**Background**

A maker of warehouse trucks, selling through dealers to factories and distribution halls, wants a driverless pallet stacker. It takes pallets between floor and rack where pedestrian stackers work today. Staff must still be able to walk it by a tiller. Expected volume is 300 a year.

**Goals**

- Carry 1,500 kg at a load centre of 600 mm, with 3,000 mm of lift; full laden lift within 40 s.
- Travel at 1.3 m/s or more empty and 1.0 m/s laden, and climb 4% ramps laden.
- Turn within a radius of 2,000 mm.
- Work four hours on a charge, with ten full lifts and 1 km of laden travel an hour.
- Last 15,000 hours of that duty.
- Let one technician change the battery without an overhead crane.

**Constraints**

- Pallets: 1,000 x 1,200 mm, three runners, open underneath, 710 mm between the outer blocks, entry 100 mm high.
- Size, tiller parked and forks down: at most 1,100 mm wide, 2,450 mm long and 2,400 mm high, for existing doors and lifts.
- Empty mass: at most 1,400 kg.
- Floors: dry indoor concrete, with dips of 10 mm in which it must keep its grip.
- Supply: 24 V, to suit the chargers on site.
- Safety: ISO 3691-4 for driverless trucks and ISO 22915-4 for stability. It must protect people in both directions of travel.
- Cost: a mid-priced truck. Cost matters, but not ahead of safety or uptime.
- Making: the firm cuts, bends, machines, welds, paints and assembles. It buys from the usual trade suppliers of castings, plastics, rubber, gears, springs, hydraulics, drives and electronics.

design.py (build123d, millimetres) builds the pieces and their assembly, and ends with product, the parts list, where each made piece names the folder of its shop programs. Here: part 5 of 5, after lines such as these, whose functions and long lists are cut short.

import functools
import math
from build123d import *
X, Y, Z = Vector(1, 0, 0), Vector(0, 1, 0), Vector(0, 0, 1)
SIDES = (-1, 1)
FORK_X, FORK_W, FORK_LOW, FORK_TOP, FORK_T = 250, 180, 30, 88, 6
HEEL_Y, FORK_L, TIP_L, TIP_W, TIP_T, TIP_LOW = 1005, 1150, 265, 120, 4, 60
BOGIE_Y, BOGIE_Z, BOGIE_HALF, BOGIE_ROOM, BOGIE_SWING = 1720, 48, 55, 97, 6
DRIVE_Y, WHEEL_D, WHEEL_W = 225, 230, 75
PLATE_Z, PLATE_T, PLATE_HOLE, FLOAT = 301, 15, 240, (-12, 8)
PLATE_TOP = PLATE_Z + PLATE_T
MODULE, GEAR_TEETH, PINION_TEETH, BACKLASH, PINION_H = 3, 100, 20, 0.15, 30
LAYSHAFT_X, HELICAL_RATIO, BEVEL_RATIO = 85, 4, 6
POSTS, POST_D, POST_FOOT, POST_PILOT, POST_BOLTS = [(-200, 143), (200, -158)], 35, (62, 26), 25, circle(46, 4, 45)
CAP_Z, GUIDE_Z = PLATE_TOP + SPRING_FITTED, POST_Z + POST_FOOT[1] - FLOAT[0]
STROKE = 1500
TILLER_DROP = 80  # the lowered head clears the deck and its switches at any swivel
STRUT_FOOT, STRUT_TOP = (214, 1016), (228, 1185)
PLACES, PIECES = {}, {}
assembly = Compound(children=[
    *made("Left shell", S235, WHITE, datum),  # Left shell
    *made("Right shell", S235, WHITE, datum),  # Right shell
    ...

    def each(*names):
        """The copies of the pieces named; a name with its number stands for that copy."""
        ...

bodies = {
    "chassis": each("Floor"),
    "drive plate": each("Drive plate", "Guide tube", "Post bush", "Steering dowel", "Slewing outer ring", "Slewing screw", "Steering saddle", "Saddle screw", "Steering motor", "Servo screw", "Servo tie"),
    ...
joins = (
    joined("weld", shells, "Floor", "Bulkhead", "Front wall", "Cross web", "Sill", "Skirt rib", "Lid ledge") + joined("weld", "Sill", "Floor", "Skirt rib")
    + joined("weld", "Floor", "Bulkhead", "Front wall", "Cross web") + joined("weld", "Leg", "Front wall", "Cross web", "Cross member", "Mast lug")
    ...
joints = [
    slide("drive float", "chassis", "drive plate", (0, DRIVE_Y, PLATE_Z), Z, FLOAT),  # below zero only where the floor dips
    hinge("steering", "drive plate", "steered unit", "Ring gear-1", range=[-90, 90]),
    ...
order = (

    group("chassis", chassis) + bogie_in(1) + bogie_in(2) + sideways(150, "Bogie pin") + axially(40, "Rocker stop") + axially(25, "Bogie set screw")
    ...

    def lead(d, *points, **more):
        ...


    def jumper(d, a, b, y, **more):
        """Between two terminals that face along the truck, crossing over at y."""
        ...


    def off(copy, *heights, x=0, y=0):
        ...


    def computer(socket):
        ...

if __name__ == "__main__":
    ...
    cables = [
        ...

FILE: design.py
        lead(4, (297, 319, 1739), (297, 267, 1739), (297, 267, 1765), (275, 267, 1765)),  # joins the camera's lead
        jumper(9, (335, 319, 1740), (205, 254, 1762), 218),  # the sensor trunk's cores and wheel speed to the relay
        jumper(9, (358, 319, 1738), (182, 254, 1762), 148),  # the stop trunk's
        jumper(5, (305, 319, 1740), computer("can"), 168),  # the CAN pair
        jumper(3, (315, 319, 1740), (37.5, 352, 1762), 238),  # the hood light's pair
        jumper(6, (255, 274, 1740), computer("ethernet"), 185),
        jumper(6, computer("screen"), (-150, 82, 1640), 150),
        jumper(4, computer("rs485"), (-46, 352, 1717), 255),
        jumper(6, (200, 254, 1740), computer("relay"), 175),
        *[jumper(5, *off(f"Contact block-{k}", 44, x=u), terminal, y) for k, u, terminal, y in (
            (1, 7, computer("mode"), 200), (1, -7, (222, 254, 1762), 130), (2, 0, (195, 254, 1718), 140), (3, 0, (207, 254, 1718), 160), (4, 0, computer("service"), 200))],
        lead(5, *off("Contact block-5", 44, 100), (100, 120, 1740), (220, 120, 1740), (220, 254, 1740)),
        lead(5, *off("Stack light base-1", -14, -45), (32, 124, 1762), (32, 352, 1762)),
        lead(3, *off("Sounder-1", 25, 60, x=38), (45, 245, 1762), (45, 352, 1762)),
        lead(3, *off("Fan-1", 25, 300, x=39), (42.5, 246, 1762), (42.5, 352, 1762)),
    ]

    product = {
        "name": "Autonomous pallet stacker 1.5 t",
        "yearly": 300,
        "pieces": PIECES,
        "bodies": bodies,
        "joins": joins,
        "joints": joints,
        "stops": [
            {"joint": "drive float", "at": FLOAT[0], "between": ["Guide tube-1", "Drive post-1"]},
            {"joint": "drive float", "at": FLOAT[1], "between": ["Guide tube-1", "Spring cap-1"]},
            {"joint": "mast lift", "at": 0, "between": ["Cylinder ram-1", "Cylinder barrel-1"]},
            {"joint": "mast lift", "at": STROKE, "between": ["Cylinder ram-1", "Cylinder barrel-1"]},
            *[{"joint": f"bogie {k}", "at": s * BOGIE_SWING, "between": [f"Rocker-{3 * k - 2}", f"Rocker stop-{k}"]} for k in (1, 2) for s in SIDES],
            *[{"joint": "tiller swivel", "at": 90 * s, "between": ["Swivel pin-1", f"Swivel stop-{k}"]} for k, s in enumerate(SIDES, 1)],
            {"joint": "tiller pitch", "at": 0, "between": ["Tiller arm-1", "Upright stop-1"]},
            {"joint": "tiller pitch", "at": TILLER_DROP, "between": ["Tiller arm-1", "Tiller base-1"]},
        ],
        "loops": [{"between": ["gas spring tube", "tiller"], "at": [0, *STRUT_TOP], "axis": list(X)}],
        "couples": [
            {"follows": "steering pinion", "drive": "steering", "ratio": -GEAR_TEETH / PINION_TEETH, "between": ["Pinion-1", "Ring gear-1"]},
            {"follows": "layshaft", "drive": "traction", "ratio": BEVEL_RATIO, "between": ["Gearbox layshaft-1", "Gearbox hub-1"], "unit": True},
            {"follows": "traction rotor", "drive": "layshaft", "ratio": -HELICAL_RATIO, "between": ["Gearbox pinion-1", "Gearbox layshaft-1"], "unit": True},
            {"follows": "fork lift", "drive": "mast lift", "ratio": 1, "cable": True},  # by the two leaf chains
        ],
        "springs": [{"copy": f"Drive spring-{k}", "from": ["drive plate", [x, DRIVE_Y + y, PLATE_TOP]], "to": ["chassis", [x, DRIVE_Y + y, CAP_Z]]} for k, (x, y) in enumerate(POSTS, 1)],
        "rolls": {"along": [0, 1, 0], "driven_by": "traction",
                  "wheels": [["traction", "Drive wheel-1"], *([f"load roller {k}", f"Load roller-{k}"] for k in range(1, 5)), *([f"castor wheel {k}", f"Castor wheel-{k}"] for k in (1, 2))]},
        "drives": [
            # 4.8 N m (peak 12.5) x 24 x 0.92
            {"joint": "traction", "by": ["Traction stator-1", "Traction rotor-1"], "rated": 105, "peak": 275, "speed": 750, "brake": True},
            # 0.53 N m x 60 x 5 x 0.8
            {"joint": "steering", "by": ["Steering motor-1", "Steering shaft-1"], "rated": 125, "peak": 250, "speed": 60},
            # 170 bar, and 185 at the relief valve (8.7 of the pump motor's 10 N m), on the 55 mm bore; the rated load takes 157 with friction.
            # Its "brake" is the closed check and lowering valves
            {"joint": "mast lift", "by": ["Cylinder barrel-1", "Cylinder ram-1"], "rated": 40400, "peak": 43900, "speed": 60, "brake": True},
        ],
        "tools": [{"on": "Fork-1", "at": [0, HEEL_Y + 600, FORK_TOP], "payload_kg": 1500}],
        "carries": [{"on": each("Fork"), "newtons": 14715}],
        "cables": cables,
        "order": order,
        "show": [
            {"move": {"traction": -360}, "seconds": 1.2},
            {"move": {"mast lift": STROKE}, "seconds": 2},
            {"move": {"mast lift": 150}, "seconds": 1.5},
            {"move": {"traction": 0}, "seconds": 1.2},
            {"move": {"steering": 60, "tiller swivel": 60, "tiller pitch": 50}, "seconds": 1},
            {"move": {"steering": 0, "tiller swivel": 0, "tiller pitch": 0, "mast lift": 0}, "seconds": 1},
        ],
        "spec": {"size": [1000, 2185, 2168], "grams": 1100000, "volts": 24},
    }
